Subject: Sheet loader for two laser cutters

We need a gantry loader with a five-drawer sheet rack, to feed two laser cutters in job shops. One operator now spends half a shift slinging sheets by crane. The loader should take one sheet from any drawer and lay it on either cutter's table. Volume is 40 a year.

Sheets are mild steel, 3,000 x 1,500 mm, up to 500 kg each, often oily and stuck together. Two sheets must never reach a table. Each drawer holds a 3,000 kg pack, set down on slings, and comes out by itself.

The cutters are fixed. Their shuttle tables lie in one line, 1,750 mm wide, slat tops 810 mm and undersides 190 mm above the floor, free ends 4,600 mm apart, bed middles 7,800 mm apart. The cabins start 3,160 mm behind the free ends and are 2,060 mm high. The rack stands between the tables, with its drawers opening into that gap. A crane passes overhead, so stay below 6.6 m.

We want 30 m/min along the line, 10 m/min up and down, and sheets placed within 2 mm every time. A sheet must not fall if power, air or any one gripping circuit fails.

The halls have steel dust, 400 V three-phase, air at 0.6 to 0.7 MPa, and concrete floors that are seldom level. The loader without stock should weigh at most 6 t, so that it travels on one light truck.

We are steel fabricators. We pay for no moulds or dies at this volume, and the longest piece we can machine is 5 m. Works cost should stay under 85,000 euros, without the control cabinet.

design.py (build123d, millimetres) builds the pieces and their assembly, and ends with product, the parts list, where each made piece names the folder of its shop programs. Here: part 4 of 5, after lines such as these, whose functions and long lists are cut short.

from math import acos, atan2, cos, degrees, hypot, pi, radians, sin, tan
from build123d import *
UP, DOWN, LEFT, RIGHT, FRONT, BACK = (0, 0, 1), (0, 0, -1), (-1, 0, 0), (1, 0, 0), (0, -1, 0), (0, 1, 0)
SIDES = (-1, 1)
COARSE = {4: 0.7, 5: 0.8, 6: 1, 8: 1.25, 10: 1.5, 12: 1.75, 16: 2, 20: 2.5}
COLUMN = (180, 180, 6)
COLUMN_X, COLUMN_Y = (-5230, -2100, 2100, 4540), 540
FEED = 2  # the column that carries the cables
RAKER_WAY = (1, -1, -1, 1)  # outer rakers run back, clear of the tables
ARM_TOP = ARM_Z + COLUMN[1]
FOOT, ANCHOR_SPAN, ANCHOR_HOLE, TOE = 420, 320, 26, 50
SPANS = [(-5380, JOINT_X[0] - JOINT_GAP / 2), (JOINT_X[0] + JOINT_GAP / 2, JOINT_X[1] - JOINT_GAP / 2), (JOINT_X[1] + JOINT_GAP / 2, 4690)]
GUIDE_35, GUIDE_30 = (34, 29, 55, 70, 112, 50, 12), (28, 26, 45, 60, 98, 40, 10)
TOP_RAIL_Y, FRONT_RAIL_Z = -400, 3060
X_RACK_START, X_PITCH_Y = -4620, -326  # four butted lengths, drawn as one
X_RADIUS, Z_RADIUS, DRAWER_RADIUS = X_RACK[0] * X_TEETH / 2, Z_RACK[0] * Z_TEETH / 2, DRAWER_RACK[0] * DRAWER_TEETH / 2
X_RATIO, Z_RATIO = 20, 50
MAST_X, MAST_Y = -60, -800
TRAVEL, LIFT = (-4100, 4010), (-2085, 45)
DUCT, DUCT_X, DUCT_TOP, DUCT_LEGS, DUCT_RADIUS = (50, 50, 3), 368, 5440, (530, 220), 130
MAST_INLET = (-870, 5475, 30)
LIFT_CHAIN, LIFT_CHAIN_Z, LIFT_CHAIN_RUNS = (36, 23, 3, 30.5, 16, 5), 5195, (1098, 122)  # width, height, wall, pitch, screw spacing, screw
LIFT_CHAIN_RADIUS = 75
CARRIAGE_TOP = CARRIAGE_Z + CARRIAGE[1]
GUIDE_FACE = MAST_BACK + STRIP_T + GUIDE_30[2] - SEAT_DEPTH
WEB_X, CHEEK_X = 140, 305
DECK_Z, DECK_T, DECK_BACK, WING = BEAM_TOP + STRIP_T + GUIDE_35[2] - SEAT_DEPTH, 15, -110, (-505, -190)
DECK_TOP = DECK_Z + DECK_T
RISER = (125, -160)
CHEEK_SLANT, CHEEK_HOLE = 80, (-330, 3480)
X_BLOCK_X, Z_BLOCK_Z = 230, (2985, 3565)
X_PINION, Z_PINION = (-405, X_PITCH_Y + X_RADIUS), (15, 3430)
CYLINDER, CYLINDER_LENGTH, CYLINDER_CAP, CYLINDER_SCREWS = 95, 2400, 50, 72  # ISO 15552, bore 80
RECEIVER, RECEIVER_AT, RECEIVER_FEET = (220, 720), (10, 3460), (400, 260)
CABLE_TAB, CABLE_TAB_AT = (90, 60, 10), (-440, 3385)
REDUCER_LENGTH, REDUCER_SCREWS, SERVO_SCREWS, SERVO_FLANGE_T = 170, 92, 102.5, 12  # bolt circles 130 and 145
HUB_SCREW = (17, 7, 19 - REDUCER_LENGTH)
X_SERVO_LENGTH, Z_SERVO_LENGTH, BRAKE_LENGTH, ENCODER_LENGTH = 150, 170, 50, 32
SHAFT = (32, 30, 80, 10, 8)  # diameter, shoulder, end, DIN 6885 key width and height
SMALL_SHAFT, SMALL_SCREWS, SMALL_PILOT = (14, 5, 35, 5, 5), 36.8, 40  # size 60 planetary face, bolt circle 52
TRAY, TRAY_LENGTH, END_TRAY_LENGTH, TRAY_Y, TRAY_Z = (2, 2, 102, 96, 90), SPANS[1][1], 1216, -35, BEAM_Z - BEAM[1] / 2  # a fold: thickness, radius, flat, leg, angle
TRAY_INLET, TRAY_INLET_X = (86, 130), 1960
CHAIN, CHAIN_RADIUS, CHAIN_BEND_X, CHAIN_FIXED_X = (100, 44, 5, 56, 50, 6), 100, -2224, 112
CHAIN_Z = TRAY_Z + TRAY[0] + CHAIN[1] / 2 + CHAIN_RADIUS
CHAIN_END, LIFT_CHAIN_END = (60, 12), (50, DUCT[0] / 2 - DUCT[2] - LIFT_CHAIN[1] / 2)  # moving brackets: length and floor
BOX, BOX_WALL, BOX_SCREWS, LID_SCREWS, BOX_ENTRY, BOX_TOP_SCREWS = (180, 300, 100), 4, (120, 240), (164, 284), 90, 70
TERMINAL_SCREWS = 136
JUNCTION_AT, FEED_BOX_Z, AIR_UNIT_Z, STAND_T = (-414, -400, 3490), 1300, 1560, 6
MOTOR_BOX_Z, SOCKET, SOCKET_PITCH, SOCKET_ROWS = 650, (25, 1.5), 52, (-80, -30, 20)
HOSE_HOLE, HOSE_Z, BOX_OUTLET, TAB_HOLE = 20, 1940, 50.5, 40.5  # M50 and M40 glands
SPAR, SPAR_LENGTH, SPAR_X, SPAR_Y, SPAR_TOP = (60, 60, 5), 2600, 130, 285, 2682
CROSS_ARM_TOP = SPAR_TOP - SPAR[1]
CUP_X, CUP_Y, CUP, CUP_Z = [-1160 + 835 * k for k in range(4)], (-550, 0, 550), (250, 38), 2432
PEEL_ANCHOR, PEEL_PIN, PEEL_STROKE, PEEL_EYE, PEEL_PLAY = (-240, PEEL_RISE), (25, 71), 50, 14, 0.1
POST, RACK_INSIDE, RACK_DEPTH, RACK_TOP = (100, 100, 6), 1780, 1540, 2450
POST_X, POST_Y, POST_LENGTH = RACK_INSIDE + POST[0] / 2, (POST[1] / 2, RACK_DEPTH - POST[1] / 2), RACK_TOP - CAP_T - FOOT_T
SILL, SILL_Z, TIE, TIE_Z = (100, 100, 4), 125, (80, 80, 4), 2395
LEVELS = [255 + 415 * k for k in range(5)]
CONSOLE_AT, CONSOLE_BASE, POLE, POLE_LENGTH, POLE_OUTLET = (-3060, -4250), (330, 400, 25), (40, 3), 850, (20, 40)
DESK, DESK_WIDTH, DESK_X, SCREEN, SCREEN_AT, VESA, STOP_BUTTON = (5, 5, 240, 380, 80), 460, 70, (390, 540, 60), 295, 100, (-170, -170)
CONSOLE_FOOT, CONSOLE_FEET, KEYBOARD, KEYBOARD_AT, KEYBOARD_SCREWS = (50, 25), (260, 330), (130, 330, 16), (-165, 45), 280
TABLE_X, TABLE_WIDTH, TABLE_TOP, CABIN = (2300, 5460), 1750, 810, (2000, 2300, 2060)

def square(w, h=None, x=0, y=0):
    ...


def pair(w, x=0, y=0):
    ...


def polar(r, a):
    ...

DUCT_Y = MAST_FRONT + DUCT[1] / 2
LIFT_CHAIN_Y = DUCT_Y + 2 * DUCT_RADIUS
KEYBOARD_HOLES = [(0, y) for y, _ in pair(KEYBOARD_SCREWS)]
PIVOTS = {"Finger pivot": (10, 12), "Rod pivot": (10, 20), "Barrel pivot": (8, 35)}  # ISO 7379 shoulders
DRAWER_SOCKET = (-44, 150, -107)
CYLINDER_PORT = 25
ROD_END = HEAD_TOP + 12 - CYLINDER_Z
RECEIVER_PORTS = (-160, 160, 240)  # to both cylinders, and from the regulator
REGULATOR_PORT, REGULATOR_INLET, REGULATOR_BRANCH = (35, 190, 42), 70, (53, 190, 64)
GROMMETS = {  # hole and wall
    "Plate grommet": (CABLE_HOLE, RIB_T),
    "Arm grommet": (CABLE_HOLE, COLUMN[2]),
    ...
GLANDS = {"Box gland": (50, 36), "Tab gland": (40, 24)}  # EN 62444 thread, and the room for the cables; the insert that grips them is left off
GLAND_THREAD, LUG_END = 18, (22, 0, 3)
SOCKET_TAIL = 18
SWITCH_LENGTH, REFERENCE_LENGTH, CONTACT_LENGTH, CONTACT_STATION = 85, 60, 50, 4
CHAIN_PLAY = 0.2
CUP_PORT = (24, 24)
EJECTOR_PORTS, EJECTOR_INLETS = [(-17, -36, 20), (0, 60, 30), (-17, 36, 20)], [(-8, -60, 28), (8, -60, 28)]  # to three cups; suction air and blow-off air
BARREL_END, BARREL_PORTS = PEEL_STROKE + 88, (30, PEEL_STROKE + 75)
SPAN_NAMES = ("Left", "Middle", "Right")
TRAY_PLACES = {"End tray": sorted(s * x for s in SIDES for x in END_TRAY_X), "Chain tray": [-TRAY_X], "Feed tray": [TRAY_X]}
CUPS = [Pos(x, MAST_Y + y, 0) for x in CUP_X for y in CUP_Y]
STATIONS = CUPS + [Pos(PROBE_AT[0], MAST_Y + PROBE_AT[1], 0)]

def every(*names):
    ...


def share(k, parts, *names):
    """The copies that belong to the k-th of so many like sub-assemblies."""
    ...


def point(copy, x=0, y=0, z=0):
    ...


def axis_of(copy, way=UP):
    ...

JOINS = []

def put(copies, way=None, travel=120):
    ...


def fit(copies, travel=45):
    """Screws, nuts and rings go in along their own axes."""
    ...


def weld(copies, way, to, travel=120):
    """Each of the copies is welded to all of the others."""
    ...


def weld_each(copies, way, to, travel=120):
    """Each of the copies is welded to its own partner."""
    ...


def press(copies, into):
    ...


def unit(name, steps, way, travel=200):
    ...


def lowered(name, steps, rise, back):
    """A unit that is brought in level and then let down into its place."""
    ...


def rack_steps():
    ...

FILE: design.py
def ladder_steps(k):
    s, own = SIDES[k], lambda *names: share(k, 2, *names)
    posts, bars, tracks = own("Ladder post"), own("Ladder sill", "Ladder top"), share(2 + k, 4, "Track")
    steps = put(posts[:1]) + weld(bars, BACK, posts[:1]) + weld(posts[1:], BACK, bars) + weld(own("Ladder stile"), (s, 0, 0), bars)
    for rib, post in zip(own("Ladder rib"), posts):
        steps += weld([rib], (s, 0, 0), [post, bars[1]])
    steps += weld(own("Ladder web"), (s, 0, 0), [posts[1], bars[0]]) + weld_each(own("Ladder cap"), UP, posts) + weld(own("Ladder handle"), BACK, posts[:1])
    steps += weld(tracks, (-s, 0, 0), posts + own("Ladder stile")) + weld_each(share(1 + k, 3, "Track stop"), UP, tracks)
    lugs, sleeve = own("Floor pin lug"), own("Floor pin sleeve")
    steps += weld(lugs[:1], FRONT, posts[:1]) + weld(sleeve, UP, lugs[:1], 40) + weld(lugs[1:], FRONT, posts[:1] + sleeve)
    steps += weld(share(2 + k, 4, "Frame lug"), BACK, posts[1:]) + fit(share(2 + k, 4, "Drawer buffer"))
    sole, lock, lower, upper = own("Floor pin nut")
    return steps + unit(f"floor pin {k + 1}", put(own("Floor pin")) + put([upper], DOWN, 200), UP) + fit([lower], 90) + put([lock], DOWN, 65) + put([sole], DOWN, 50)


def drawer_steps(k):
    own = lambda *names: share(k, len(LEVELS), *names)
    front, back, sides, ribs = own("Drawer front"), own("Drawer back"), own("Drawer side"), own("Drawer rib")
    steps = put(front) + weld(sides + ribs, BACK, front) + weld(back, BACK, sides + ribs)
    ends, bearers = own("End slat"), sides[:1] + ribs + sides[1:]
    slats = ends[:3] + own("Drawer slat") + ends[3:]
    for j in range(len(bearers) - 1):
        steps += weld(slats[3 * j:3 * j + 3], UP, bearers[j:j + 2])
    for j, s in enumerate(SIDES):
        steps += weld_each(own("Drawer cap")[2 * j:2 * j + 2], (s, 0, 0), front + back) + weld(own("Wheel axle")[2 * j:2 * j + 2], (s, 0, 0), [sides[j]])
    steps += weld(own("Sheet stop"), BACK, back) + weld(own("Front stop"), FRONT, front) + weld_each(own("Sheet guide"), UP, [*front, ends[2], *front, ends[5]]) + weld(own("Rack bar"), UP, sides[1:])
    for wheel, axle, inner, outer, clip in zip(*map(own, ("Wheel", "Wheel axle", "Bearing inner ring", "Bearing outer ring", "Bore circlip"))):
        JOINS.extend([[outer, wheel, "press"], [inner, axle, "press"]])
        steps += unit(f"{wheel} with bearing", put([wheel]) + fit([inner, outer]) + fit([clip]), axis_of(wheel), 70)
    return steps + fit(own("Shaft circlip")) + fit(own("Drawer handle", "Drawer rack")) + fit(own("Handle screw", "Drawer rack screw"))


def level_steps(k):
    own = lambda *names: share(k, len(LEVELS), *names)
    motor = put(own("Drawer motor", "Drawer motor shaft")) + put(own("Small key"), axis_of(own("Small key")[0], RIGHT), 15)
    steps = put(own("Motor shelf"), BACK) + fit(own("Shelf washer")) + fit(own("Shelf screw")) + unit(f"drawer motor {k + 1}", motor, RIGHT) + fit(own("Drawer motor screw"))
    steps += unit(f"drawer {k + 1}", drawer_steps(k), FRONT, 1900)
    return steps + fit(own("Drawer pinion"), 60) + fit(own("Small end washer")) + fit(own("Small end screw"))


def column_steps(k):
    own = lambda *names: share(k, len(COLUMN_X), *names)
    column = every("Feed column") if k == FEED else [every("Column")[k - (k > FEED)]]
    arm, ribs, caps = own("Column arm"), own("Foot rib"), own("Arm cap")
    steps = put(own("Column foot")) + weld(column, UP, own("Column foot")) + weld(own("Raker"), (0, RAKER_WAY[k], 0), column) + weld(own("Raker foot"), DOWN, own("Raker"))
    steps += weld(ribs[:3], UP, column + own("Column foot")) + weld(ribs[3:], UP, own("Raker", "Raker foot"))
    steps += weld(arm, UP, column) + weld(own("Knee brace"), RIGHT, arm + column, 200) + weld(caps[:1], FRONT, arm) + weld(caps[1:], BACK, arm) + weld(own("Saddle"), UP, arm)
    return steps + (weld(share(k - 1, 2, "Saddle rib"), DOWN, arm + own("Saddle")) if k in (1, 2) else [])


def beam_steps(k):
    tube = every(f"{SPAN_NAMES[k]} beam")
    own = lambda copies: [copy for copy in copies if SPANS[k][0] <= point(copy)[0] <= SPANS[k][1]]
    steps = put(tube) + weld(every(f"{SPAN_NAMES[k]} top strip"), UP, tube) + weld(every(f"{SPAN_NAMES[k]} front strip"), FRONT, tube)
    steps += weld(every("Beam pad")[(0, 3, 5)[k]:(3, 5, 8)[k]], DOWN, tube) + weld(own(every("Tray arm", "Reference flag")), BACK, tube)
    if bracket := own(every("Buffer bracket")):
        steps += weld(bracket, BACK, tube) + weld(own(every("Buffer rib")), BACK, tube + bracket) + weld(own(every("Beam cap")), (k - 1, 0, 0), tube)
        steps += weld(own(every("Switch flag")[:2]), UP, tube)
    for name, length in zip(TRAY_PLACES, (END_TRAY_LENGTH, TRAY_LENGTH, TRAY_LENGTH)):
        for tray in own(every(name)):
            steps += weld([tray], UP, [arm for arm in every("Tray arm") if abs(point(arm)[0] - point(tray)[0]) < length / 2])
    return steps + press(own(every("Dowel")), f"{SPAN_NAMES[k]} top strip-1")

def carriage_steps():
    back, deck, webs, shelves = every("Carriage plate"), every("Deck"), every("Carriage web"), every("Buffer shelf")
    steps = put(back) + weld(webs, FRONT, back) + weld(shelves, FRONT, back + webs) + weld(every("Guide plate"), FRONT, webs + shelves) + weld(deck, BACK, back) + weld(every("Cheek"), UP, back + deck)
    for k in range(2):
        ledge, rib = share(k, 2, "Cylinder ledge"), share(k, 2, "Ledge rib")
        steps += weld(ledge, FRONT, back) + weld(rib, FRONT, back + ledge) + weld(share(k, 2, "Cylinder steady"), FRONT, back + rib)
    JOINS.append(["Striker-1", "Deck-1", "weld"])
    steps += unit("striker with tow arm", put(every("Striker")) + weld(every("Tow arm"), BACK, every("Striker")), DOWN)
    steps += weld(["Striker cap-1"], LEFT, every("Striker")) + weld(["Striker cap-2"], RIGHT, every("Striker"))
    steps += weld(every("Chain stand"), UP, ["Cylinder steady-2"]) + weld(every("Chain tie"), UP, back + every("Chain stand"))
    steps += weld(every("Box stand"), UP, deck) + weld(every("Cable tab"), RIGHT, ["Cheek-2"])
    return steps + put(every("Lift block"), FRONT) + fit(every("Lift block washer"), 150) + fit(every("Lift block screw"), 150) + fit(every("Lift buffer", "Head buffer") + every("Plate grommet")[3:])


def drive_steps(k, name):
    own = lambda *names: share(k, 2, *names)
    way = axis_of(f"{name} reducer-1", DOWN)
    JOINS.append([f"{name} rotor-1", f"{name} reducer input-1", "clamp"])
    steps = put(own("Drive flange")) + put(every(f"{name} reducer", f"{name} reducer input", f"{name} reducer output"), way) + fit(own("Reducer screw"))
    steps += put(own("Pinion key"), axis_of(own("Pinion key")[0], RIGHT), 30) + fit(every(f"{name} pinion"), 70) + fit(own("End washer")) + fit(own("End bolt"))
    steps += put(every(f"{name} stator", f"{name} rotor", f"{name} brake", f"{name} encoder"), way) + fit(own("Servo screw")) + fit(own("Hub screw"), 100)
    return unit(f"{name.lower()} drive", steps, way, 550) + fit(own("Flange washer")) + fit(own("Flange screw"))


def mast_steps():
    mast = every("Mast")
    steps = put(mast) + weld(every("Wide mast strip", "Narrow mast strip"), BACK, mast) + weld(every("Switch flag")[2:], BACK, mast)
    steps += weld(every("Mast foot"), DOWN, mast) + weld(every("Mast cap"), UP, mast) + weld(every("Mast stop"), LEFT, mast) + weld(every("Stop rib"), BACK, mast + every("Mast stop"))
    steps += press(every("Mast dowel"), "Wide mast strip-1") + fit(every("Lift rail", "Lift rack")) + fit(every("Lift rail screw", "Lift rack screw"))
    return steps + fit(every("Mast cover")) + fit(every("Cover screw"))


def station_steps(k):
    own = lambda *names: share(k, len(STATIONS), *names)
    steps = put(own("Cup holder")) + press(own("Stem bush"), *own("Cup holder")) + (fit(every("Contact switch", "Contact switch nut")) if k == CONTACT_STATION else [])
    steps += put(own("Stem spring"), DOWN) + put(own("Cup stem"), DOWN, 150)
    steps += fit(own("Stem washer")) + fit(own("Stem nut"))
    return steps + (fit([f"Cup valve-{k + 1}"]) + put([f"Suction cup-{k + 1}"], DOWN) if k < len(CUPS) else put(every("Sheet probe"), DOWN))


def head_steps():
    top, ribs, spars, arms = every("Head plate"), every("Head rib"), every("Spar"), every("Cross arm")
    bracket = put(top) + weld(ribs, DOWN, top) + weld(every("Head arch"), UP, top + ribs)
    bracket += weld(share(0, 2, "Head pad"), DOWN, ribs[:2]) + weld(share(1, 2, "Head pad"), DOWN, ribs[2:]) + weld(every("Head stop"), BACK, ["Head arch-2", *ribs[::2]])
    steps = put(spars[:1]) + weld(arms + every("Valve plate"), DOWN, spars[:1]) + weld(spars[1:], UP, arms + every("Valve plate"))
    for j, s in enumerate(SIDES):
        steps += weld_each(every("Spar cap")[j::2], (s, 0, 0), spars) + weld_each(every("Cross arm cap")[j::2], (0, s, 0), arms)
    for sleeve in every("Spar sleeve"):
        steps += weld([sleeve], axis_of(sleeve), [spars[point(sleeve)[1] > MAST_Y]], 70)
    steps += weld(every("Peeler lug"), LEFT, arms[:1]) + fit(every("Valve terminal", "Ejector")) + fit(every("Valve screw", "Ejector screw"))
    for k in range(len(STATIONS)):
        steps += unit(f"cup station {k + 1}", station_steps(k), DOWN)
    steps += fit(every("Holder strap")) + fit(every("Strap screw"), 80)
    steps += unit("head bracket", bracket, UP) + fit(every("Spar bolt"), 100) + fit(every("Spar nut"))
    steps += fit(every("Peeler arm")) + fit(every("Peeler bolt"), 100) + fit(every("Peeler nut"))
    shaft = every("Peeler shaft")
    rocker = put(shaft) + weld(every("Peeler crank"), BACK, shaft) + weld(["Peeler finger-1"], FRONT, shaft) + weld(["Peeler finger-2"], FRONT, shaft)
    steps += unit("peeler rocker", rocker, LEFT) + fit(every("Finger pivot"))
    return steps + fit(every("Rod spacer", "Barrel spacer")) + put(every("Peeler cylinder", "Peeler rod"), FRONT, 60) + fit(every("Rod pivot", "Barrel pivot"), 60)


def box_steps(k, inside, on_top, outlet):
    own = lambda *names: share(k, 2, *names)
    steps = put(own("Terminal box")) + fit(outlet, 30) + fit(every(on_top)) + fit(own("Box top screw")) + fit(every(inside), 120) + fit(own("Terminal screw"), 120)
    return unit(f"terminal box {k + 1}", steps, axis_of(own("Terminal box")[0])) + fit(own("Box screw"), 120) + fit([f"Plate grommet-{k + 1}"], 120) + fit(own("Box lid")) + fit(own("Lid screw"))


def motor_box_steps():
    steps = unit("motor box", put(every("Motor box")) + fit(share(1, 2, "Box gland", "Box gland nut"), 30), BACK) + fit(every("Motor box screw"), 120) + fit(["Plate grommet-3"], 120)
    return steps + unit("socket plate", put(every("Socket plate")) + fit(every("Motor socket", "Encoder socket", "Drawer socket")), BACK) + fit(every("Socket plate screw"))


def console_steps():
    steps = put(every("Console base")) + weld(every("Console pole"), UP, every("Console base")) + weld(every("Console desk"), UP, every("Console pole"))
    steps += press(every("Pole bush"), "Console pole-1") + fit(every("Console foot", "Keyboard")) + fit(every("Keyboard screw"))
    return steps + fit(every("Stop button", "Desk grommet"), 60) + fit(every("Button nut"), 60) + fit(every("Touch screen")) + fit(every("Screen screw"))


def assembly_order():
    anchors = lambda part: [step for name in ("Anchor", "Anchor washer", "Anchor nut") for step in fit(every(name)[part], 2500)]
    steps = unit("rack frame", rack_steps(), None) + put(every("Pin shoe"), UP) + anchors(slice(8))
    steps += fit(share(0, 2, "Drawer buffer")) + put(every("Drawer switch"), LEFT) + fit(every("Drawer switch nut"), 26)
    for k in range(len(LEVELS)):
        steps += level_steps(k)
    for k in range(2):
        steps += lowered(f"ladder frame {k + 1}", ladder_steps(k), 40, -300)
    steps += fit(every("Lug bolt"), 100) + fit(every("Lug nut"))
    for k in range(len(COLUMN_X)):
        steps += unit(f"column {k + 1}", column_steps(k), UP)
    steps += fit(every("Jack screw"), 2500) + anchors(slice(8, None))
    for k, name in enumerate(SPAN_NAMES):
        steps += unit(f"{name.lower()} beam", beam_steps(k), UP)
    steps += fit(every("Splice plate")) + fit(every("Saddle washer")) + fit(every("Saddle bolt", "Splice bolt"), 60)
    for length in every("Travel rail", "Travel rack"):
        steps += fit([length])
    steps += fit(every("Travel rail screw", "Travel rack screw")) + fit(every("Tray grommet")) + fit(every("Glide bar"), 120) + fit(every("Tray screw"))
    steps += fit(every("Travel buffer")) + fit(every("Drag chain", "Chain end"), 250) + fit(every("Chain screw"), 60) + fit(every("Chain nut"))
    steps += put(every("Travel block")[::2], RIGHT, 5100) + put(every("Travel block")[1::2], RIGHT, 4700)
    steps += unit("carriage", carriage_steps(), UP, 500) + fit(every("Travel block screw", "Tow screw")) + drive_steps(0, "Travel")
    steps += unit("mast", mast_steps(), UP, 950) + put(["Switch nut-1"], BACK, 200) + put(["Switch nut-2"], RIGHT, 220) + put(["Switch nut-3"], BACK) + put(["Switch nut-4"], UP)
    steps += fit(every("Limit switch", "Reference switch"), 600) + drive_steps(1, "Lift")
    steps += fit(every("Balance cylinder", "Balance rod"), 400) + fit(every("Cylinder screw")) + put(every("Rod nut"), DOWN) + put(every("Rod coupling"), DOWN)
    steps += unit("head", head_steps(), DOWN) + fit(every("Foot washer")) + [{"put": every("Foot bolt", "Coupling bolt"), "path": [[0, 0, 70], [0, -400, 0]]}]
    steps += unit("cable guide", put(every("Guide arm")) + weld(every("Cable guide"), BACK, every("Guide arm")), FRONT, 400) + fit(every("Guide arm screw"))
    steps += put(every("Lift chain", "Lift chain end"), UP) + fit(every("Stand screw", "Guide screw"))
    steps += fit(every("Balance regulator", "Air service unit")) + fit(every("Regulator screw")) + fit(every("Air receiver"), 350) + fit(every("Receiver screw"))
    steps += box_steps(0, "Remote IO", "Lubricator", every("Blind grommet")) + box_steps(1, "Terminal rail", "Supply socket", share(0, 2, "Box gland", "Box gland nut")) + motor_box_steps()
    steps += fit(every("Arm grommet", "Hose grommet", "Tab gland", "Tab gland nut", "Mast grommet"), 20) + fit(every("Earth lug")) + fit(every("Earth screw"))
    return steps + unit("console", console_steps(), UP) + put(every("Floor cover"), UP) + put(every("Laser cutter"), FRONT, 1000)


# Cables and hoses

def waypoint(body, p, way):
    return [body, [round(v, 1) for v in p], [round(v, 3) + 0 for v in way.normalized()]]


def run(d, finish, *legs):
    """A cable along corners, given as (body, corner, corner, ...) legs; each corner is rounded to four diameters where there is room."""
    corners = [(body, Vector(*p)) for body, *points in legs for p in points]
    ways = [b[1] - a[1] for a, b in zip(corners, corners[1:])]
    through = [(*corners[0], ways[0])]
    for k, (body, p) in enumerate(corners[1:-1]):
        before, after = ways[k], ways[k + 1]
        room = min(before.length * (0.49 if k else 0.95), after.length * (0.49 if k < len(ways) - 2 else 0.95))
        reach = min(max(4 * d * tan(radians(before.get_angle(after)) / 2), d), room)
        through += [(body, p - before.normalized() * reach, before), (body, p + after.normalized() * reach, after)]
    through.append((*corners[-1], ways[-1]))
    return {"d": d, "finish": finish, "through": [waypoint(*spot) for spot in through]}


def path(start, *moves):
    """Corners from a start; each move sets some of x, y and z anew."""
    corners = [tuple(start)]
    for move in moves:
        corners.append(tuple(move.get(name, old) for name, old in zip("xyz", corners[-1])))
    return corners


POWER, FEEDBACK, SIGNAL, AIR, EARTH = "black rubber", "black rubber", "grey rubber", "light grey plastic", "green plastic"
TRUNK = [(11, POWER), (11, POWER), (8, FEEDBACK), (8, FEEDBACK), (8, SIGNAL), (12, AIR), (4, EARTH), (6, SIGNAL)]  # servos, encoders, bus, air, earth, limit switches
LANES = [(x, y) for y in (-7, 7) for x in (-14, 0, 14)] + [(5, 17), (-6, 17)]


def xyz(corner):
    return dict(zip("xyz", corner))


def trunk(lane, start, *moves):
    """From the feed column, up inside it, through the tray's floor, between the glide bars, round the drag chain and over the deck's back edge."""
    widths = [d + 1 for d, _ in TRUNK]
    (dx, dy), aside = LANES[lane], sum(widths[:lane]) + (widths[lane] - sum(widths)) / 2
    y, upper = TRAY_Y + aside, CHAIN_Z + CHAIN_RADIUS
    column = (dict(x=COLUMN_X[FEED] + dx, y=COLUMN_Y + dy), dict(z=ARM_TOP + 45 + dy), dict(y=TRAY_Y + 150, z=ARM_TOP + 16 + dy), dict(y=y))
    tray = (dict(x=TRAY_INLET_X + 40), dict(x=TRAY_INLET_X - 40, z=CHAIN_Z - CHAIN_RADIUS), dict(x=CHAIN_BEND_X))
    riser = path((MAST_X + RISER[0] + aside, y, upper), dict(z=DECK_TOP + 14), dict(y=RISER[1]), *moves)
    fixed = run(*TRUNK[lane], ("frame", *start[:-1], *path(start[-1], *column, *tray)))
    bend = [waypoint("frame", (CHAIN_BEND_X - v, y, CHAIN_Z - u), Vector(-u, 0, v)) for u, v in (polar(CHAIN_RADIUS, radians(a)) for a in range(30, 180, 30))]
    moving = run(*TRUNK[lane], ("frame", (CHAIN_BEND_X, y, upper)), ("carriage", *riser))
    return {**fixed, "through": fixed["through"] + bend + moving["through"]}


def from_feed_box(lane):
    dx, layer = LANES[lane]
    return path(point("Terminal rail-1", dx, -20, min(36 + layer, 44)), dict(z=FEED_BOX_Z + BOX_ENTRY + layer))


def from_junction(dx, layer):
    """From the remote IO, out of the back of its box and in through the left cheek."""
    return path(point("Remote IO-1", dx, -20, 30 + layer), dict(z=JUNCTION_AT[2] - BOX_ENTRY - layer), dict(y=-362), dict(x=MAST_X - 345, z=CHEEK_HOLE[1] - layer, y=CHEEK_HOLE[0] - 22), dict(x=MAST_X - 250, y=CHEEK_HOLE[0] + 20 + dx))


def to_head(d, finish, s, start, end):
    """Through the right cheek and the gland, up the lift chain and over its bend, round the cable guide, and down inside the mast."""
    x, y, low = MAST_X + DUCT_X, LIFT_CHAIN_Y + 6 * s, DUCT_TOP - DUCT_LEGS[0]
    gland = (dict(x=x + 6 * s), dict(z=CABLE_TAB_AT[1] - 55), dict(y=CABLE_TAB_AT[0]), dict(z=CARRIAGE_TOP), dict(x=x - 2 * LIFT_CHAIN_RADIUS, y=y, z=CARRIAGE_TOP + 130))
    arch = [(x - LIFT_CHAIN_RADIUS - u, y, LIFT_CHAIN_Z + v) for u, v in (polar(LIFT_CHAIN_RADIUS / cos(pi / 12), radians(a)) for a in range(15, 180, 30))]
    bend = [(x, DUCT_Y + DUCT_RADIUS + u, low - v) for u, v in (polar((DUCT_RADIUS + 6 * s) / cos(pi / 12), radians(a)) for a in range(15, 180, 30))]
    down = path((x, DUCT_Y - 6 * s, MAST_INLET[1] + 6 * s), dict(x=MAST_X + 70, y=MAST_INLET[0]), dict(x=end[0], y=end[1]), dict(z=end[2]))
    return run(d, finish, ("carriage", *start[:-1], *path(start[-1], *gland), *arch), ("mast", *bend, *down))


def gantry_cables():
    cables = []
    ends = [(f"{name} stator-1", 0, 90, 30 - length) for name, length in (("Travel", X_SERVO_LENGTH), ("Lift", Z_SERVO_LENGTH))] + [(f"{name} encoder-1", 0, 65, -ENCODER_LENGTH / 2) for name in ("Travel", "Lift")]
    for lane, (socket, end) in enumerate(zip(every("Motor socket", "Encoder socket"), ends)):
        (dx, dy), (x, y, z) = LANES[lane], point(*end)
        start = [point(socket, z=-SOCKET_TAIL), point(socket, z=-SOCKET_TAIL - 25), point("Motor box-1", dx, -BOX_ENTRY + dy, 22)]
        moves = (dict(z=z + 70), dict(x=x, y=y), dict(z=z)) if lane % 2 else (dict(z=z), dict(x=x, y=y + 80), dict(y=y))
        cables.append(trunk(lane, start, *moves))
    for lane, z, layer in ((4, 3620, 6), (7, 3605, 14)):
        cables.append(trunk(lane, from_feed_box(lane), dict(z=z), dict(x=MAST_X - 150), *map(xyz, from_junction(0, layer)[::-1])))
    x, y, z = point("Earth lug-3", *LUG_END)
    cables.append(trunk(6, from_feed_box(6), dict(y=y, z=z), dict(x=x)))
    inlet = point("Balance regulator-1", REGULATOR_INLET, *REGULATOR_PORT[1:])
    outlet = point("Air service unit-1", -REGULATOR_PORT[0], *REGULATOR_PORT[1:])
    supply = path(outlet, dict(x=outlet[0] + 65), dict(x=COLUMN_X[FEED], y=outlet[1] + 45, z=HOSE_Z), dict(y=COLUMN_Y + 80))
    cables.append(trunk(5, supply, dict(z=inlet[2] - 120), dict(x=inlet[0] - 70, y=inlet[1] + 150, z=inlet[2]), dict(y=inlet[1]), dict(x=inlet[0])))
    *tanks, fill = (point("Air receiver-1", x, 0, RECEIVER[0] / 2 + 15) for x in RECEIVER_PORTS)
    out = point("Balance regulator-1", -REGULATOR_PORT[0], *REGULATOR_PORT[1:])
    cables.append(run(8, AIR, ("carriage", *path(out, dict(x=out[0] + 30), dict(z=CARRIAGE_TOP + 30, y=out[1] + 100), dict(x=fill[0], y=fill[1]), dict(z=fill[2])))))
    for k, (s, tank) in enumerate(zip(SIDES, tanks)):
        port = point(f"Balance cylinder-{k + 1}", 0, CYLINDER / 2, CYLINDER_PORT)
        over = (dict(z=CARRIAGE_TOP + 20), dict(x=MAST_X + s * (WEB_X + 18), y=-565), dict(z=port[2] + 80), dict(x=port[0], y=-590, z=port[2]), dict(y=port[1]))
        cables.append(run(12, AIR, ("carriage", *path(tank, *over))))
    for k, (dx, layer) in enumerate(((-12, -6), (0, -6), (12, -6), (0, -14))):
        x, y, z = point(f"Limit switch-{k + 1}", z=SWITCH_LENGTH) if k < 3 else point("Reference switch-1", z=REFERENCE_LENGTH)
        moves = ((dict(x=x, y=y), dict(z=z)), (dict(x=MAST_X - 100, z=3560), dict(x=x, y=y), dict(z=z)), (dict(x=MAST_X - 120, y=-440, z=z), dict(x=x), dict(y=y)))[k % 3]
        cables.append(run(4, SIGNAL, ("carriage", *from_junction(dx, layer)[:-1], *path(from_junction(dx, layer)[-1], *moves))))
    gauge = point("Balance regulator-1", 0, REGULATOR_PORT[1], REGULATOR_PORT[2] + 52)
    cables.append(run(4, SIGNAL, ("carriage", *from_junction(-12, 6), (MAST_X - 80, -340, 3620), (gauge[0], gauge[1] + 50, gauge[2]), gauge)))
    cables.append(run(5, SIGNAL, ("carriage", point("Remote IO-1", 0, 20, 38), point("Lubricator-1"))))
    oil = point("Lubricator-1", -25, 0, 22)
    cables.append(run(4, AIR, ("carriage", *path(oil, dict(x=MAST_X + WING[0] - 8), dict(z=DECK_TOP + 30, y=X_PITCH_Y), dict(z=DECK_Z - 15), dict(x=MAST_X + X_PINION[0] - 30)))))
    feed_air, feed_bus = (point("Valve terminal-1", 8 * s, 10, 54) for s in SIDES)
    branch = path(point("Balance regulator-1", *REGULATOR_BRANCH), dict(y=CHEEK_HOLE[0] + 8), dict(z=CHEEK_HOLE[1]))
    cables.append(to_head(10, AIR, -1, branch, feed_air))
    cables.append(to_head(8, SIGNAL, 1, from_junction(12, 6) + [(MAST_X - 100, -380, 3545), (MAST_X + 100, -380, 3545), (MAST_X + 220, CHEEK_HOLE[0] - 8, CHEEK_HOLE[1])], feed_bus))
    return cables


def cup_hose(k):
    """The outer cups of a row hang on its own ejector, by hoses under the spars; the middle cup hangs on the neighbouring row's."""
    row, place = divmod(k, len(CUP_Y))
    ejector = row ^ 1 if place == 1 else row
    start, (x, y, z) = point(f"Ejector-{ejector + 1}", *EJECTOR_PORTS[place]), point(f"Cup valve-{k + 1}", -CUP_PORT[0], 0, CUP_PORT[1])
    down = (dict(x=x + 15), dict(x=x - 45, z=CROSS_ARM_TOP - 12))
    moves = (
        (*down, dict(y=y + 345), dict(x=x + 15, y=y + 275), dict(y=y + 180), dict(x=x, y=y + 110, z=z + 20)),
        (dict(y=start[1] + 36), dict(x=x, z=start[2] + 12 * (row % 2)), dict(y=y + 110)),
        (*down, dict(y=y - 180), dict(x=x, y=y - 110, z=z + 20)),
    )[place]
    return run(8, "black plastic", ("mast", *path(start, *moves)), (f"cup {k + 1}", (x, y + (30 if place < 2 else -30), z), (x, y, z)))


def head_cables():
    cables = [cup_hose(k) for k in range(len(CUPS))]
    for k, (s, lane) in enumerate(((-1, -70), (-1, 50), (1, 50), (1, -70))):
        for d, finish, port in (*[(8, "black plastic", port) for port in EJECTOR_INLETS], (4, SIGNAL, (0, -60, 38))):
            start, end = point("Valve terminal-1", 50 * s, lane - s * port[0], port[2]), point(f"Ejector-{k + 1}", *port)
            cables.append(run(d, finish, ("mast", *path(start, dict(x=end[0]), dict(y=end[1])))))
    for x, lane in zip(BARREL_PORTS, (-12, 12)):
        start, end = point("Valve terminal-1", lane, -100, 28), point("Peeler cylinder-1", x, 22, 0)
        cables.append(run(4, "black plastic", ("mast", *path(start, dict(y=MAST_Y - 224 - lane / 2), dict(x=end[0]), dict(z=end[2] + 35, y=end[1] + 60), dict(y=end[1]), dict(z=end[2])))))
    end = point("Sheet probe-1", z=CUP[1] - 17)
    lead = path(point("Valve terminal-1", -30, -100, 34), dict(y=end[1]), dict(x=end[0] + 120, z=SPAR_TOP - 5))
    cables.append(run(5, SIGNAL, ("mast", *lead), ("probe", (*end[:2], SPAR_TOP - 30), end)))
    end = point("Contact switch-1", z=CONTACT_LENGTH)
    return cables + [run(4, SIGNAL, ("mast", *path(point("Valve terminal-1", -50, -40, 28), dict(x=end[0] - 70), dict(y=end[1], z=end[2] - 18), dict(x=end[0]), dict(z=end[2]))))]


def from_gland(k, x):
    """From the terminals out through the side of the feed box."""
    lane = 9 * (k % 3 - 1)
    return path(point("Terminal rail-1", lane - 30, 20, 29 + 8 * (k // 3)), dict(y=COLUMN_Y + (COLUMN[1] + BOX[2]) / 2 + 9 * (k // 3 - 1), z=FEED_BOX_Z - BOX_ENTRY - lane), dict(x=x))


def to_console(k, s):
    """Along the floor under the rack and the left table, under the floor cover, and up inside the pole."""
    start, (x, y), base = from_gland(k, POST_X + 105 + 5 * s), CONSOLE_AT, CONSOLE_FOOT[1] + CONSOLE_BASE[2]
    floor = (dict(y=COLUMN_Y - FOOT / 2 - 40 - 4 * s), dict(z=4), dict(x=-TABLE_X[0] - 180 + 4 * s), dict(y=MAST_Y - 4 * s), dict(x=x + 3 * s), dict(y=y + 330))
    pole = (dict(y=y + 230, z=base + POLE_OUTLET[1]), dict(y=y - 3), dict(z=base + POLE_LENGTH + 45))
    return start[:-1] + path(start[-1], *floor, *pole)


def floor_cables():
    cables = [run(16, POWER, ("frame", point("Supply socket-1"), point("Terminal rail-1", 0, 20, 38)))]  # the socket's cores, drawn as one bundle
    for k, socket in enumerate(every("Drawer socket")):
        (u, v), (x, y, z) = polar(10, 2 * pi * k / len(LEVELS)), point(f"Drawer motor-{k + 1}", *DRAWER_SOCKET)
        inside = [point(socket, z=-SOCKET_TAIL), point(socket, z=-SOCKET_TAIL - 45), point("Motor box-1", -20, BOX_ENTRY + u, BOX[2] / 2 + v)]
        outside = (dict(x=POST_X + 110), dict(z=SILL_Z + SILL[1] / 2 + 5), dict(x=POST_X + 9 * k - 21), dict(y=y + 70), dict(z=z), dict(x=x, y=y))
        cables.append(run(8, POWER, ("frame", *inside[:-1], *path(inside[-1], *outside))))
        start, (x, y, z) = from_gland(k, POST_X + 55 + 5 * k), point(f"Drawer switch-{k + 1}", z=SWITCH_LENGTH)
        moves = (dict(y=RACK_DEPTH / 2), dict(z=SILL_Z), dict(y=RACK_DEPTH + 25), dict(x=POST_X + 5 * k), dict(z=z), dict(x=x + 13), dict(y=y), dict(x=x))
        cables.append(run(4, SIGNAL, ("frame", *start[:-1], *path(start[-1], *moves))))
    cables.append(run(6, SIGNAL, ("frame", *to_console(5, -1), point("Touch screen-1", -SCREEN[0] / 2 - 30, 0, 30), point("Touch screen-1", -SCREEN[0] / 2, 0, 30))))
    start, (x, y, z) = to_console(6, 1), point("Stop button-1", z=-40)
    cables.append(run(5, SIGNAL, ("frame", *start[:-1], *path(start[-1], dict(y=CONSOLE_AT[1] - DESK_WIDTH / 2 - 15), dict(z=z - 25), dict(x=x, y=y), dict(z=z)))))
    keys = [point("Keyboard-1", KEYBOARD[0] / 2 + reach, 0, KEYBOARD[2] / 2) for reach in (0, 70)]
    cables.append(run(4, SIGNAL, ("frame", *keys, point("Touch screen-1", -SCREEN[0] / 2, KEYBOARD_AT[1], 30))))
    for k, turn in enumerate((120, 45)):
        start, (x, y, z) = from_gland(7 + k, POST_X + turn), point(f"Earth lug-{k + 1}", *LUG_END)
        cables.append(run(4, EARTH, ("frame", *start[:-1], *path(start[-1], dict(y=y, z=z), dict(x=x)))))
    return cables


# Pieces

S235, S355, GEAR_STEEL, FREE_STEEL = "mild steel S235", "structural steel S355", "case-hardening steel 16MnCr5", "free-cutting steel 11SMnPb30"
BLUE, ORANGE, DARK, BLACK, ZINC = "#1f33bd paint", "#d9581f paint", "#38383a paint", "#1c1c1e paint", "zinc steel"


def made(material, finish, names):
    return {name: {"folder": name.lower().replace(" ", "_"), "material": material, "finish": finish} for name in names.split(", ")}


def bought(what, finish, grams, threads=None, **more):
    return {"bought": what, "finish": finish, "grams": grams, **({"threads": threads} if threads else {}), **more}


def tapped(d, z0, z1, spots=((0, 0),), pitch=None, male=False):
    return [{"male": male, "d": d, "pitch": pitch or COARSE[d], "from": [x, y, z0], "to": [x, y, z1]} for x, y in spots]


def bracket_threads(chain, bracket):
    return tapped(chain[5], chain[1] / 2 + bracket[1], chain[1] / 2 + CHAIN_PLAY, [(0, y) for y, _ in pair(chain[4])])


PIECES = {
    **made(S355, BLUE, "Column, Feed column, Column arm, Knee brace, Raker, Left beam, Middle beam, Right beam, Rack post, Drive post, Middle post, Long sill, Side sill, Sill stub, Long tie, Side tie, Track"),
    **made(S355, BLUE, "Ladder post, Ladder stile, Ladder sill, Ladder top, Frame lug, Floor pin lug, Buffer bracket, Splice plate, Left top strip, Middle top strip, Right top strip, Left front strip, Middle front strip, Right front strip"),
    **made(S235, BLUE, "Column foot, Raker foot, Foot rib, Saddle rib, Arm cap, Saddle, Beam pad, Beam cap, Buffer rib, Switch flag, Reference flag, Tray arm, Chain tray, End tray, Feed tray, Post cap, Rack foot"),
    **made(S235, BLUE, "Long brace, Half brace, Brace pad, Track stop, Switch stop, Motor shelf, Ladder cap, Ladder rib, Ladder web, Ladder handle, Floor pin, Pin shoe"),
    **made(S355, ORANGE, "Drawer front, Drawer back, Drawer side, Rack bar, Drawer rib, Drawer slat, End slat, Wheel axle"),
    **made(S235, ORANGE, "Drawer cap, Sheet stop, Front stop, Sheet guide"),
    **made(S355, BLACK, "Carriage plate, Guide plate, Carriage web, Deck, Cheek, Cylinder ledge, Cylinder steady, Ledge rib, Buffer shelf, Striker, Striker cap, Head plate, Head arch, Head rib, Head pad, Head stop, Spar, Cross arm, Peeler lug"),
    **made(S235, BLACK, "Tow arm, Chain stand, Chain tie, Cable tab, Box stand, Socket plate, Cable guide, Spar cap, Spar sleeve, Cross arm cap, Valve plate, Console base, Console pole, Console desk"),
    **made(S355, DARK, "Mast, Wide mast strip, Narrow mast strip, Mast foot, Mast stop, Stop rib"),
    **made(S235, DARK, "Mast cap, Guide arm"),
    **made(S235, "#505052 paint", "Mast cover"),
    **made(S235, "blackened steel", "Drive flange, End washer, Small end washer"),
    **made(S355, "blackened steel", "Cup holder, Holder strap"),
    **made(S355, ZINC, "Peeler arm, Peeler shaft, Peeler crank, Peeler finger"),
    **made(FREE_STEEL, ZINC, "Cup stem, Rod spacer, Barrel spacer"),
    **made(GEAR_STEEL, "blackened steel", "Travel pinion, Lift pinion, Drawer pinion"),
    **made("alloy steel 42CrMo4", ORANGE, "Wheel"),
    **made("acetal (POM)", "black plastic", "Glide bar"),
    **made("phosphor bronze", "bronze", "Stem bush"),
    **made("stainless steel 304", "stainless steel", "Stem spring"),
    **made(S355, BLUE, "Floor pin sleeve"),
    "Travel rail": bought("profile rail HGR35 x 3280", "blackened steel", 20600),
    "Lift rail": bought("profile rail HGR30 x 2880", "steel", 12900),
    "Travel block": bought("linear guide block HGH35CA, recirculating balls, with wipers", "steel", 1450, tapped(8, GUIDE_35[2], GUIDE_35[2] - GUIDE_35[6], square(GUIDE_35[5]))),
    "Lift block": bought("linear guide block HGH30CA, recirculating balls, with wipers", "steel", 880, tapped(8, GUIDE_30[2], GUIDE_30[2] - GUIDE_30[6], square(GUIDE_30[5]))),
    "Travel rack": bought("gear rack module 3, 29 x 29, 8294 in four lengths, C45, teeth hardened", "blackened steel", 48200),
    "Lift rack": bought("gear rack module 3, 29 x 29 x 2300, C45, teeth hardened", "blackened steel", 13400),
    "Drawer rack": bought("gear rack module 4, 30 x 30 x 1734, C45, teeth hardened", "blackened steel", 10400),
    "Drawer motor": bought(DRAWER_MOTOR := "servo gearmotor 230 V 200 W, right-angle planetary 80:1, size 60, with brake and absolute encoder", BLUE, 3100, tapped(5, 0, -10, square(SMALL_SCREWS))),
    "Drawer motor shaft": bought(DRAWER_MOTOR, "steel", 350, tapped(5, SMALL_SHAFT[2], SMALL_SHAFT[2] - 12)),
    "Pinion key": bought("parallel key DIN 6885 A 10 x 8 x 45", "steel", 27),
    "Small key": bought("parallel key DIN 6885 A 5 x 5 x 25", "steel", 5),
    "Balance cylinder": bought(BALANCER := "pneumatic cylinder ISO 15552, 80 x 2250, cushioned, 10 bar", "#a0a0a2 paint", 11500, tapped(10, 0, 18, square(CYLINDER_SCREWS)), material="aluminium 6063-T6"),
    "Balance rod": bought(BALANCER, "chrome", 9900, tapped(20, ROD_END + 40, ROD_END, pitch=1.5, male=True)),
    "Rod coupling": bought("floating rod coupling with flange, M20 x 1.5", ZINC, 750, tapped(20, 36, 8, pitch=1.5)),
    "Air receiver": bought("air receiver 24 l, 11 bar, with safety valve and drain cock", BLUE, 11000, material=S235),
    "Balance regulator": bought("non-relieving regulator G1/2 with back flow, 0.18 MPa, with inlet branch, filter and 24 V pressure switch", "grey paint", 1300),
    "Air service unit": bought("air service unit G1/2, 10 bar: lockable exhausting shut-off valve, coalescing filter, regulator with back flow", "grey paint", 1300),
    "Lubricator": bought("automatic lubricator 24 V 15 W, 2 l", "#b4b4b4 plastic", 2800, tapped(5, 0, 12, pair(BOX_TOP_SCREWS))),
    "Terminal box": bought("die-cast enclosure 180 x 300 x 100", BLACK, 2100, tapped(5, BOX[2], BOX[2] - 12, square(*LID_SCREWS)) + tapped(5, 12, 2, pair(TERMINAL_SCREWS)), material="aluminium A380"),
    "Box lid": bought("lid for die-cast enclosure 180 x 300", BLACK, 580, material="aluminium A380"),
    "Motor box": bought("die-cast enclosure base 180 x 300 x 100", BLACK, 2100, tapped(5, BOX[2], BOX[2] - 12, square(*LID_SCREWS)), material="aluminium A380"),
    "Remote IO": bought("fieldbus remote IO module 24 V, 8 inputs, 4 outputs, and 5 through terminals, on DIN rail", "grey plastic", 350),
    "Terminal rail": bought("20 double-level terminal blocks, 40 ways, 24 V 24 A, with earth terminals and screen clamps, on DIN rail", "grey plastic", 500),
    "Supply socket": bought("heavy-duty modular connector, keyed, 32 poles, 24 V 10 A, with screened bus modules and earth", "grey paint", 450, tapped(5, 0, 12, pair(BOX_TOP_SCREWS))),
    "Limit switch": bought("inductive proximity sensor M12 x 1, 24 V, range 4, long, with plug", "nickel", 40, tapped(12, SWITCH_LENGTH - 10, 0, pitch=1, male=True)),
    "Reference switch": bought("inductive proximity sensor M12 x 1, 24 V, range 4, with plug", "nickel", 30, tapped(12, REFERENCE_LENGTH - 10, 0, pitch=1, male=True)),
    "Drawer switch": bought("inductive proximity sensor M12 x 1, 24 V, range 8, long, with plug", "nickel", 40, tapped(12, SWITCH_LENGTH - 10, 0, pitch=1, male=True)),
    "Sheet probe": bought("double-sheet sensor 24 V, one-sided, magnetic, M16 x 1.5", "nickel", 350, tapped(16, CUP[1], CUP[1] - 17, pitch=1.5)),
    "Contact switch": bought("inductive proximity sensor M12 x 1, 24 V, range 4, short, with plug", "nickel", 25, tapped(12, CONTACT_LENGTH - 10, 0, pitch=1, male=True)),
    "Stem washer": bought("washer DIN 440 R, 17.5 x 56 x 5", ZINC, 87),
    "Saddle washer": bought("washer DIN 7349, 17 x 40 x 6", ZINC, 48),
    "Earth lug": bought("ring terminal M6, 6 mm2, tinned copper", "nickel", 3, material="copper"),
    "Pole bush": bought("push-in strain relief bush EPDM, hole 20", "black rubber", 3),
    "Blind grommet": bought("blind grommet EPDM, hole 50, wall 4", "black rubber", 14),
    "Tray grommet": bought("edge grommet strip EPDM, wall 2, 420 long", "black rubber", 15),
    "Drag chain": bought(TRAVEL_CARRIER := "gliding drag chain 88 x 34, R100, pitch 56, 87 links, 4.87 m, end brackets with tie combs", "black plastic", 6700, material="PA6-GF30"),
    "Chain end": bought(TRAVEL_CARRIER, "black plastic", 120, bracket_threads(CHAIN, CHAIN_END), material="PA6-GF30"),
    "Lift chain": bought(LIFT_CARRIER := "drag chain 28 x 17, R75, pitch 30.5, 1.45 m, end brackets with tie combs", "black plastic", 550, material="PA6-GF30"),
    "Lift chain end": bought(LIFT_CARRIER, "black plastic", 35, bracket_threads(LIFT_CHAIN, LIFT_CHAIN_END), material="PA6-GF30"),
    "Floor cover": bought("self-adhesive floor cable protector PVC, 84 x 14 x 2250", "light grey plastic", 1900, material="PVC"),
    "Travel buffer": bought("polyurethane buffer 60 x 60, M10 stud", "black rubber", 220, tapped(10, 0, -12, male=True)),
    "Lift buffer": bought("polyurethane buffer 100 x 50, M16 stud", "black rubber", 550, tapped(16, 0, -12, male=True)),
    "Head buffer": bought("polyurethane buffer 100 x 100, M16 stud", "black rubber", 950, tapped(16, 0, -12, male=True)),
    "Drawer buffer": bought("polyurethane buffer 40 x 25, M8 stud", "black rubber", 55, tapped(8, 0, -12, male=True)),
    "Console foot": bought("rubber foot 50 x 25, M8 stud", "black rubber", 75, tapped(8, 0, -12, male=True)),
    "Suction cup": bought("flat suction cup 250, NBR on an aluminium back, M16 x 1.5", "black rubber", 1200, tapped(16, CUP[1], CUP[1] - 17, pitch=1.5)),
    "Cup valve": bought("elbow shut-off cock with flow check valve, M16 x 1.5, push-in 8", "nickel", 70, tapped(16, 0, 13, pitch=1.5)),
    "Ejector": bought("compact ejector -85 kPa with filter, check valve, blow-off port on the cups' side of it, and 24 V vacuum switch", "black plastic", 420),
    "Valve terminal": bought("fieldbus valve terminal 24 V, 8 inputs, 9 valves: 4 suction, normally open; 4 blow-off, normally closed; one 5/3, centre exhausted", "dark grey plastic", 1900),
    "Peeler cylinder": bought(PEEL_CYLINDER := "pneumatic cylinder ISO 6432, 25 x 50, with rod eye", "stainless steel", 260),
    "Peeler rod": bought(PEEL_CYLINDER, "chrome", 150),
    **{name: bought(f"shoulder screw ISO 7379 {d} x {length}, M{d - 2}", "blackened steel", 20, tapped(d - 2, 0, -d - 3, male=True)) for name, (d, length) in PIVOTS.items()},
    "Bearing inner ring": bought(WHEEL_BEARING := "double-row ball bearing 3205-2RS, 25 x 52 x 20.6", "steel", 60),
    "Bearing outer ring": bought(WHEEL_BEARING, "steel", 120),
    "Shaft circlip": bought("circlip DIN 471 25 x 1.2", "blackened steel", 2, material="spring steel", flexible=True),
    "Bore circlip": bought("circlip DIN 472 52 x 2", "blackened steel", 8, material="spring steel", flexible=True),
    "Drawer handle": bought("pull handle on plate, holes 70", "black plastic", 45, material="PA6-GF30"),
    "Touch screen": bought("touch panel 21.5 inch, 24 V 40 W, VESA 100", "dark grey plastic", 6000, tapped(4, 0, 10, square(VESA))),
    "Keyboard": bought("sealed keyboard, USB 5 V", "grey plastic", 700, tapped(5, 0, 10, KEYBOARD_HOLES)),
    "Stop button": bought("emergency stop button 22 mm, two NC contacts, 24 V", "red plastic", 60, tapped(22, 0, -14, pitch=1, male=True)),
    "Button nut": bought("panel nut M22 x 1", "black plastic", 4, tapped(22, 0, 6, pitch=1)),
    "Laser cutter": {"bought": "laser cutter with shuttle table, the customer's", "finish": "#48484a paint", "grams": 4000000, "prop": True},
}
PIECES.update({name: bought(f"cable grommet EPDM, hole {hole}, wall {wall}", "black rubber", hole // 5) for name, (hole, wall) in GROMMETS.items()})
for name, (d, _) in GLANDS.items():
    PIECES[name] = bought(f"cable gland M{d} x 1.5, long thread, multi-hole insert", "black plastic", 2 * d, tapped(d, 0, -GLAND_THREAD, pitch=1.5, male=True))
    PIECES[f"{name} nut"] = bought(f"gland lock nut M{d} x 1.5", "black plastic", d // 4, tapped(d, 0, 7, pitch=1.5))
for name, kind in (("Motor socket", "power inlet from the amplifier, 400 V 30 A, 6 poles"), ("Encoder socket", "signal, 12 poles"), ("Drawer socket", "hybrid power inlet from the amplifier, 230 V 10 A, 8 poles")):
    PIECES[name] = bought(f"keyed screened panel connector M23, {kind}, thread M25 x 1.5", "nickel", 70, tapped(SOCKET[0], 0, -8, pitch=SOCKET[1], male=True))
HUB_THREAD = [{"male": False, "d": 5, "pitch": COARSE[5], "from": [HUB_SCREW[0], -0.75, HUB_SCREW[2]], "to": [HUB_SCREW[0], -16, HUB_SCREW[2]]}]
for name, ratio, watts, rpm, grams in (("Travel", X_RATIO, 1500, 3000, 5200), ("Lift", Z_RATIO, 2000, 2500, 7300)):
    reducer, servo = f"planetary reducer {ratio}:1, flange 115, shaft 32", f"servo motor 400 V {watts} W {rpm} rpm, flange 130, with 24 V brake and absolute encoder"
    PIECES[f"{name} reducer"] = bought(reducer, "grey paint", 5200, tapped(8, 0, -14, square(REDUCER_SCREWS)) + tapped(8, -REDUCER_LENGTH, 18 - REDUCER_LENGTH, square(SERVO_SCREWS)))
    PIECES[f"{name} reducer output"], PIECES[f"{name} reducer input"] = bought(reducer, "steel", 3200, tapped(12, SHAFT[2], SHAFT[2] - 28)), bought(reducer, "steel", 500, HUB_THREAD)
    PIECES[f"{name} stator"], PIECES[f"{name} rotor"] = bought(servo, BLACK, grams), bought(servo, "steel", 2400)
    PIECES[f"{name} brake"], PIECES[f"{name} encoder"] = bought(servo, DARK, 1800), bought(servo, "grey plastic", 300)

for standard, names in {
    "ISO4762 M4x10": "Screen screw, Ejector screw",
    "ISO4762 M5x10": "Valve screw",
    "ISO4762 M5x12": "Lid screw, Terminal screw, Box top screw, Handle screw, Socket plate screw, Keyboard screw",
    "ISO4762 M5x16": "Hub screw, Guide arm screw",
    "ISO4762 M5x20": "Drawer motor screw, Small end screw",
    "ISO4762 M6x10": "Earth screw",
    "ISO4762 M6x12": "Box screw, Motor box screw, Regulator screw",
    "ISO4762 M6x20": "Tow screw",
    "ISO4762 M6x35": "Drawer rack screw",
    "ISO4762 M8x20": "Reducer screw, Receiver screw",
    "ISO4762 M8x25": "Travel rail screw, Lift rail screw, Travel block screw, Servo screw",
    "ISO4762 M8x30": "Travel rack screw, Lift rack screw",
    "ISO4762 M8x35": "Lift block screw",
    "ISO4762 M8x70": "Strap screw",
    "ISO4762 M10x35": "Cylinder screw",
    "ISO4762 M12x35": "Flange screw",
    "ISO7380 M5x8": "Cover screw",
    "ISO7380 M5x12": "Stand screw, Guide screw",
    "ISO7380 M6x12": "Tray screw",
    "ISO7380 M6x16": "Chain screw",
    "ISO4017 M10x25": "Shelf screw",
    "ISO4017 M10x30": "Coupling bolt",
    "ISO4017 M10x90": "Spar bolt, Peeler bolt",
    "ISO4017 M12x30": "End bolt",
    "ISO4017 M16x35": "Splice bolt",
    "ISO4017 M16x40": "Jack screw, Foot bolt",
    "ISO4017 M16x45": "Saddle bolt",
    "ISO4017 M20x65": "Lug bolt",
    "ISO7040 M6": "Chain nut",
    "ISO7040 M10": "Spar nut, Peeler nut",
    "ISO4032 M16": "Floor pin nut",
    "ISO4032 M20": "Anchor nut, Lug nut",
    "ISO4035 M12x1": "Switch nut, Drawer switch nut, Contact switch nut",
    "ISO4035 M16x1.5": "Stem nut",
    "ISO4035 M20x1.5": "Rod nut",
    "ISO7089 M10": "Shelf washer",
    "ISO7089 M8": "Lift block washer",
    "ISO7089 M12": "Flange washer",
    "ISO7089 M16": "Foot washer",
    "ISO7089 M20": "Anchor washer",
    "ISO2338 6x16": "Dowel, Mast dowel",
    "ROD M20x60": "Anchor",
}.items():
    PIECES.update({name: {"bought": standard} for name in names.split(", ")})


# Bodies, joints and drives

BODIES = {
    "frame": [],
    "carriage": every("Carriage plate", "Guide plate", "Carriage web", "Deck", "Cheek", "Cylinder ledge", "Cylinder steady", "Ledge rib", "Tow arm", "Cable tab", "Box stand", "Travel block", "Travel block screw",
                      "Striker", "Striker cap", "Chain end", "Tow screw", "Chain stand", "Chain tie", "Lift chain", "Stand screw", "Buffer shelf", "Head buffer", "Reference switch",
                      "Lift block", "Lift block screw", "Lift block washer", "Lift buffer", "Limit switch", "Switch nut", "Balance cylinder", "Cylinder screw", "Air receiver", "Receiver screw", "Balance regulator", "Remote IO", "Lubricator",
                      "Drive flange", "Reducer screw", "Servo screw", "Flange washer", "Flange screw", *[f"{name} {part}" for name in ("Travel", "Lift") for part in ("reducer", "stator", "brake", "encoder")])
    + share(0, 2, "Regulator screw", "Terminal box", "Box screw", "Box lid", "Lid screw", "Terminal screw", "Box top screw")
    + ["Blind grommet-1", "Tab gland-1", "Tab gland nut-1", "Earth lug-3", "Earth screw-3", "Plate grommet-1", *every("Plate grommet")[3:]],
    "mast": every("Mast", "Mast foot", "Mast cap", "Mast stop", "Wide mast strip", "Narrow mast strip", "Lift rail", "Lift rail screw", "Lift rack", "Lift rack screw", "Mast cover", "Cover screw", "Guide arm",
                  "Guide arm screw", "Cable guide", "Balance rod", "Rod coupling", "Rod nut", "Coupling bolt", "Foot washer", "Foot bolt", "Head plate", "Head arch", "Head rib", "Head pad", "Spar", "Spar cap", "Spar sleeve",
                  "Spar bolt", "Spar nut", "Cross arm", "Cross arm cap", "Valve plate", "Valve terminal", "Valve screw", "Ejector", "Ejector screw", "Cup holder", "Stem bush", "Holder strap",
                  "Strap screw", "Contact switch", "Contact switch nut", "Peeler arm", "Peeler bolt", "Peeler nut", "Peeler lug", "Barrel pivot", "Barrel spacer", "Mast grommet",
                  "Stop rib", "Mast dowel", "Head stop", "Lift chain end", "Guide screw") + every("Switch flag")[2:],
    "peeler finger": every("Peeler shaft", "Peeler crank", "Peeler finger", "Finger pivot", "Rod spacer", "Rod pivot"),
    "peeler cylinder": every("Peeler cylinder"),
    "peeler rod": every("Peeler rod"),
}


def hinge(name, parent, copy, **more):
    return {"name": name, "type": "hinge", "on": parent, "moves": name, "at": point(copy), "axis": axis_of(copy), **more}


JOINTS = [
    {"name": "travel", "type": "slide", "on": "frame", "moves": "carriage", "at": [MAST_X, TOP_RAIL_Y, DECK_Z - 35], "axis": RIGHT, "range": TRAVEL},
    {"name": "lift", "type": "slide", "on": "carriage", "moves": "mast", "at": [MAST_X, GUIDE_FACE - 30, sum(Z_BLOCK_Z) / 2], "axis": UP, "range": LIFT},
    hinge("peeler cylinder", "mast", "Peeler cylinder-1"),
    {"name": "peel", "type": "slide", "on": "peeler cylinder", "moves": "peeler rod", "at": point("Peeler rod-1", BARREL_PORTS[1]), "axis": axis_of("Peeler rod-1", LEFT), "range": [0, PEEL_STROKE]},
    hinge("peeler finger", "mast", "Peeler shaft-1"),
]
STOPS = [{"joint": "travel", "at": end, "between": [f"Striker cap-{k + 1}", f"Travel buffer-{k + 1}"]} for k, end in enumerate(TRAVEL)]
STOPS += [{"joint": "lift", "at": LIFT[0], "between": ["Mast stop-1", "Lift buffer-1"]}, {"joint": "lift", "at": LIFT[1], "between": ["Head stop-1", "Head buffer-1"]}]
STOPS += [{"joint": "peel", "at": end, "between": ["Peeler rod-1", "Peeler cylinder-1"]} for end in (0, PEEL_STROKE)]
COUPLES = []
# Force = motor torque x ratio x efficiency / pinion radius. Travel: 4.8 N m at 20:1. Drawers: 0.64 N m at 80:1, the reducer bears 70 N m at peak.
# Lift: 7.7 N m at 50:1, of which the reducer bears 330 N m, and 590 at peak; its brake holds 18 N m. The balance cylinders pull a further 1.6 kN at the top and 3.6 kN at the bottom, less than the empty mast weighs.
# A cup of 250 holds 3.2 kN at -70 kPa, where the vacuum switches free the lift, and 3.9 kN at the ejectors' full vacuum; with 500 kg the most loaded one carries about 0.65 kN,
# and under 1.3 kN if one of the four circuits is lost. The peeler pulls 245 N at 0.6 MPa, which raises the corner cup by 26 with 430 N.
DRIVES = [
    {"joint": "travel", "by": ["Travel stator-1", "Travel rotor-1"], "rated": 2000, "peak": 6000, "speed": 500, "brake": True},
    {"joint": "lift", "by": ["Lift stator-1", "Lift rotor-1"], "rated": 9150, "peak": 16000, "speed": 167, "brake": True},
    {"joint": "peel", "by": ["Peeler cylinder-1", "Peeler rod-1"], "rated": 245, "peak": 285, "speed": 200},
]
for k, (name, radius, ratio) in enumerate((("Travel", X_RADIUS, X_RATIO), ("Lift", -Z_RADIUS, Z_RATIO))):
    axis, pinion, rotor = name.lower(), f"{name.lower()} pinion", f"{name.lower()} rotor"
    BODIES[pinion] = every(f"{name} pinion", f"{name} reducer output") + share(k, 2, "Pinion key", "End washer", "End bolt")
    BODIES[rotor] = every(f"{name} rotor", f"{name} reducer input") + share(k, 2, "Hub screw")
    JOINTS += [hinge(pinion, "carriage", f"{name} reducer-1"), hinge(rotor, "carriage", f"{name} rotor-1")]
    COUPLES.append({"follows": pinion, "drive": axis, "ratio": degrees(1 / radius), "between": [f"{name} pinion-1", f"{name} rack-1"]})
    COUPLES.append({"follows": rotor, "drive": pinion, "ratio": ratio, "between": [f"{name} reducer input-1", f"{name} reducer output-1"], "unit": True})
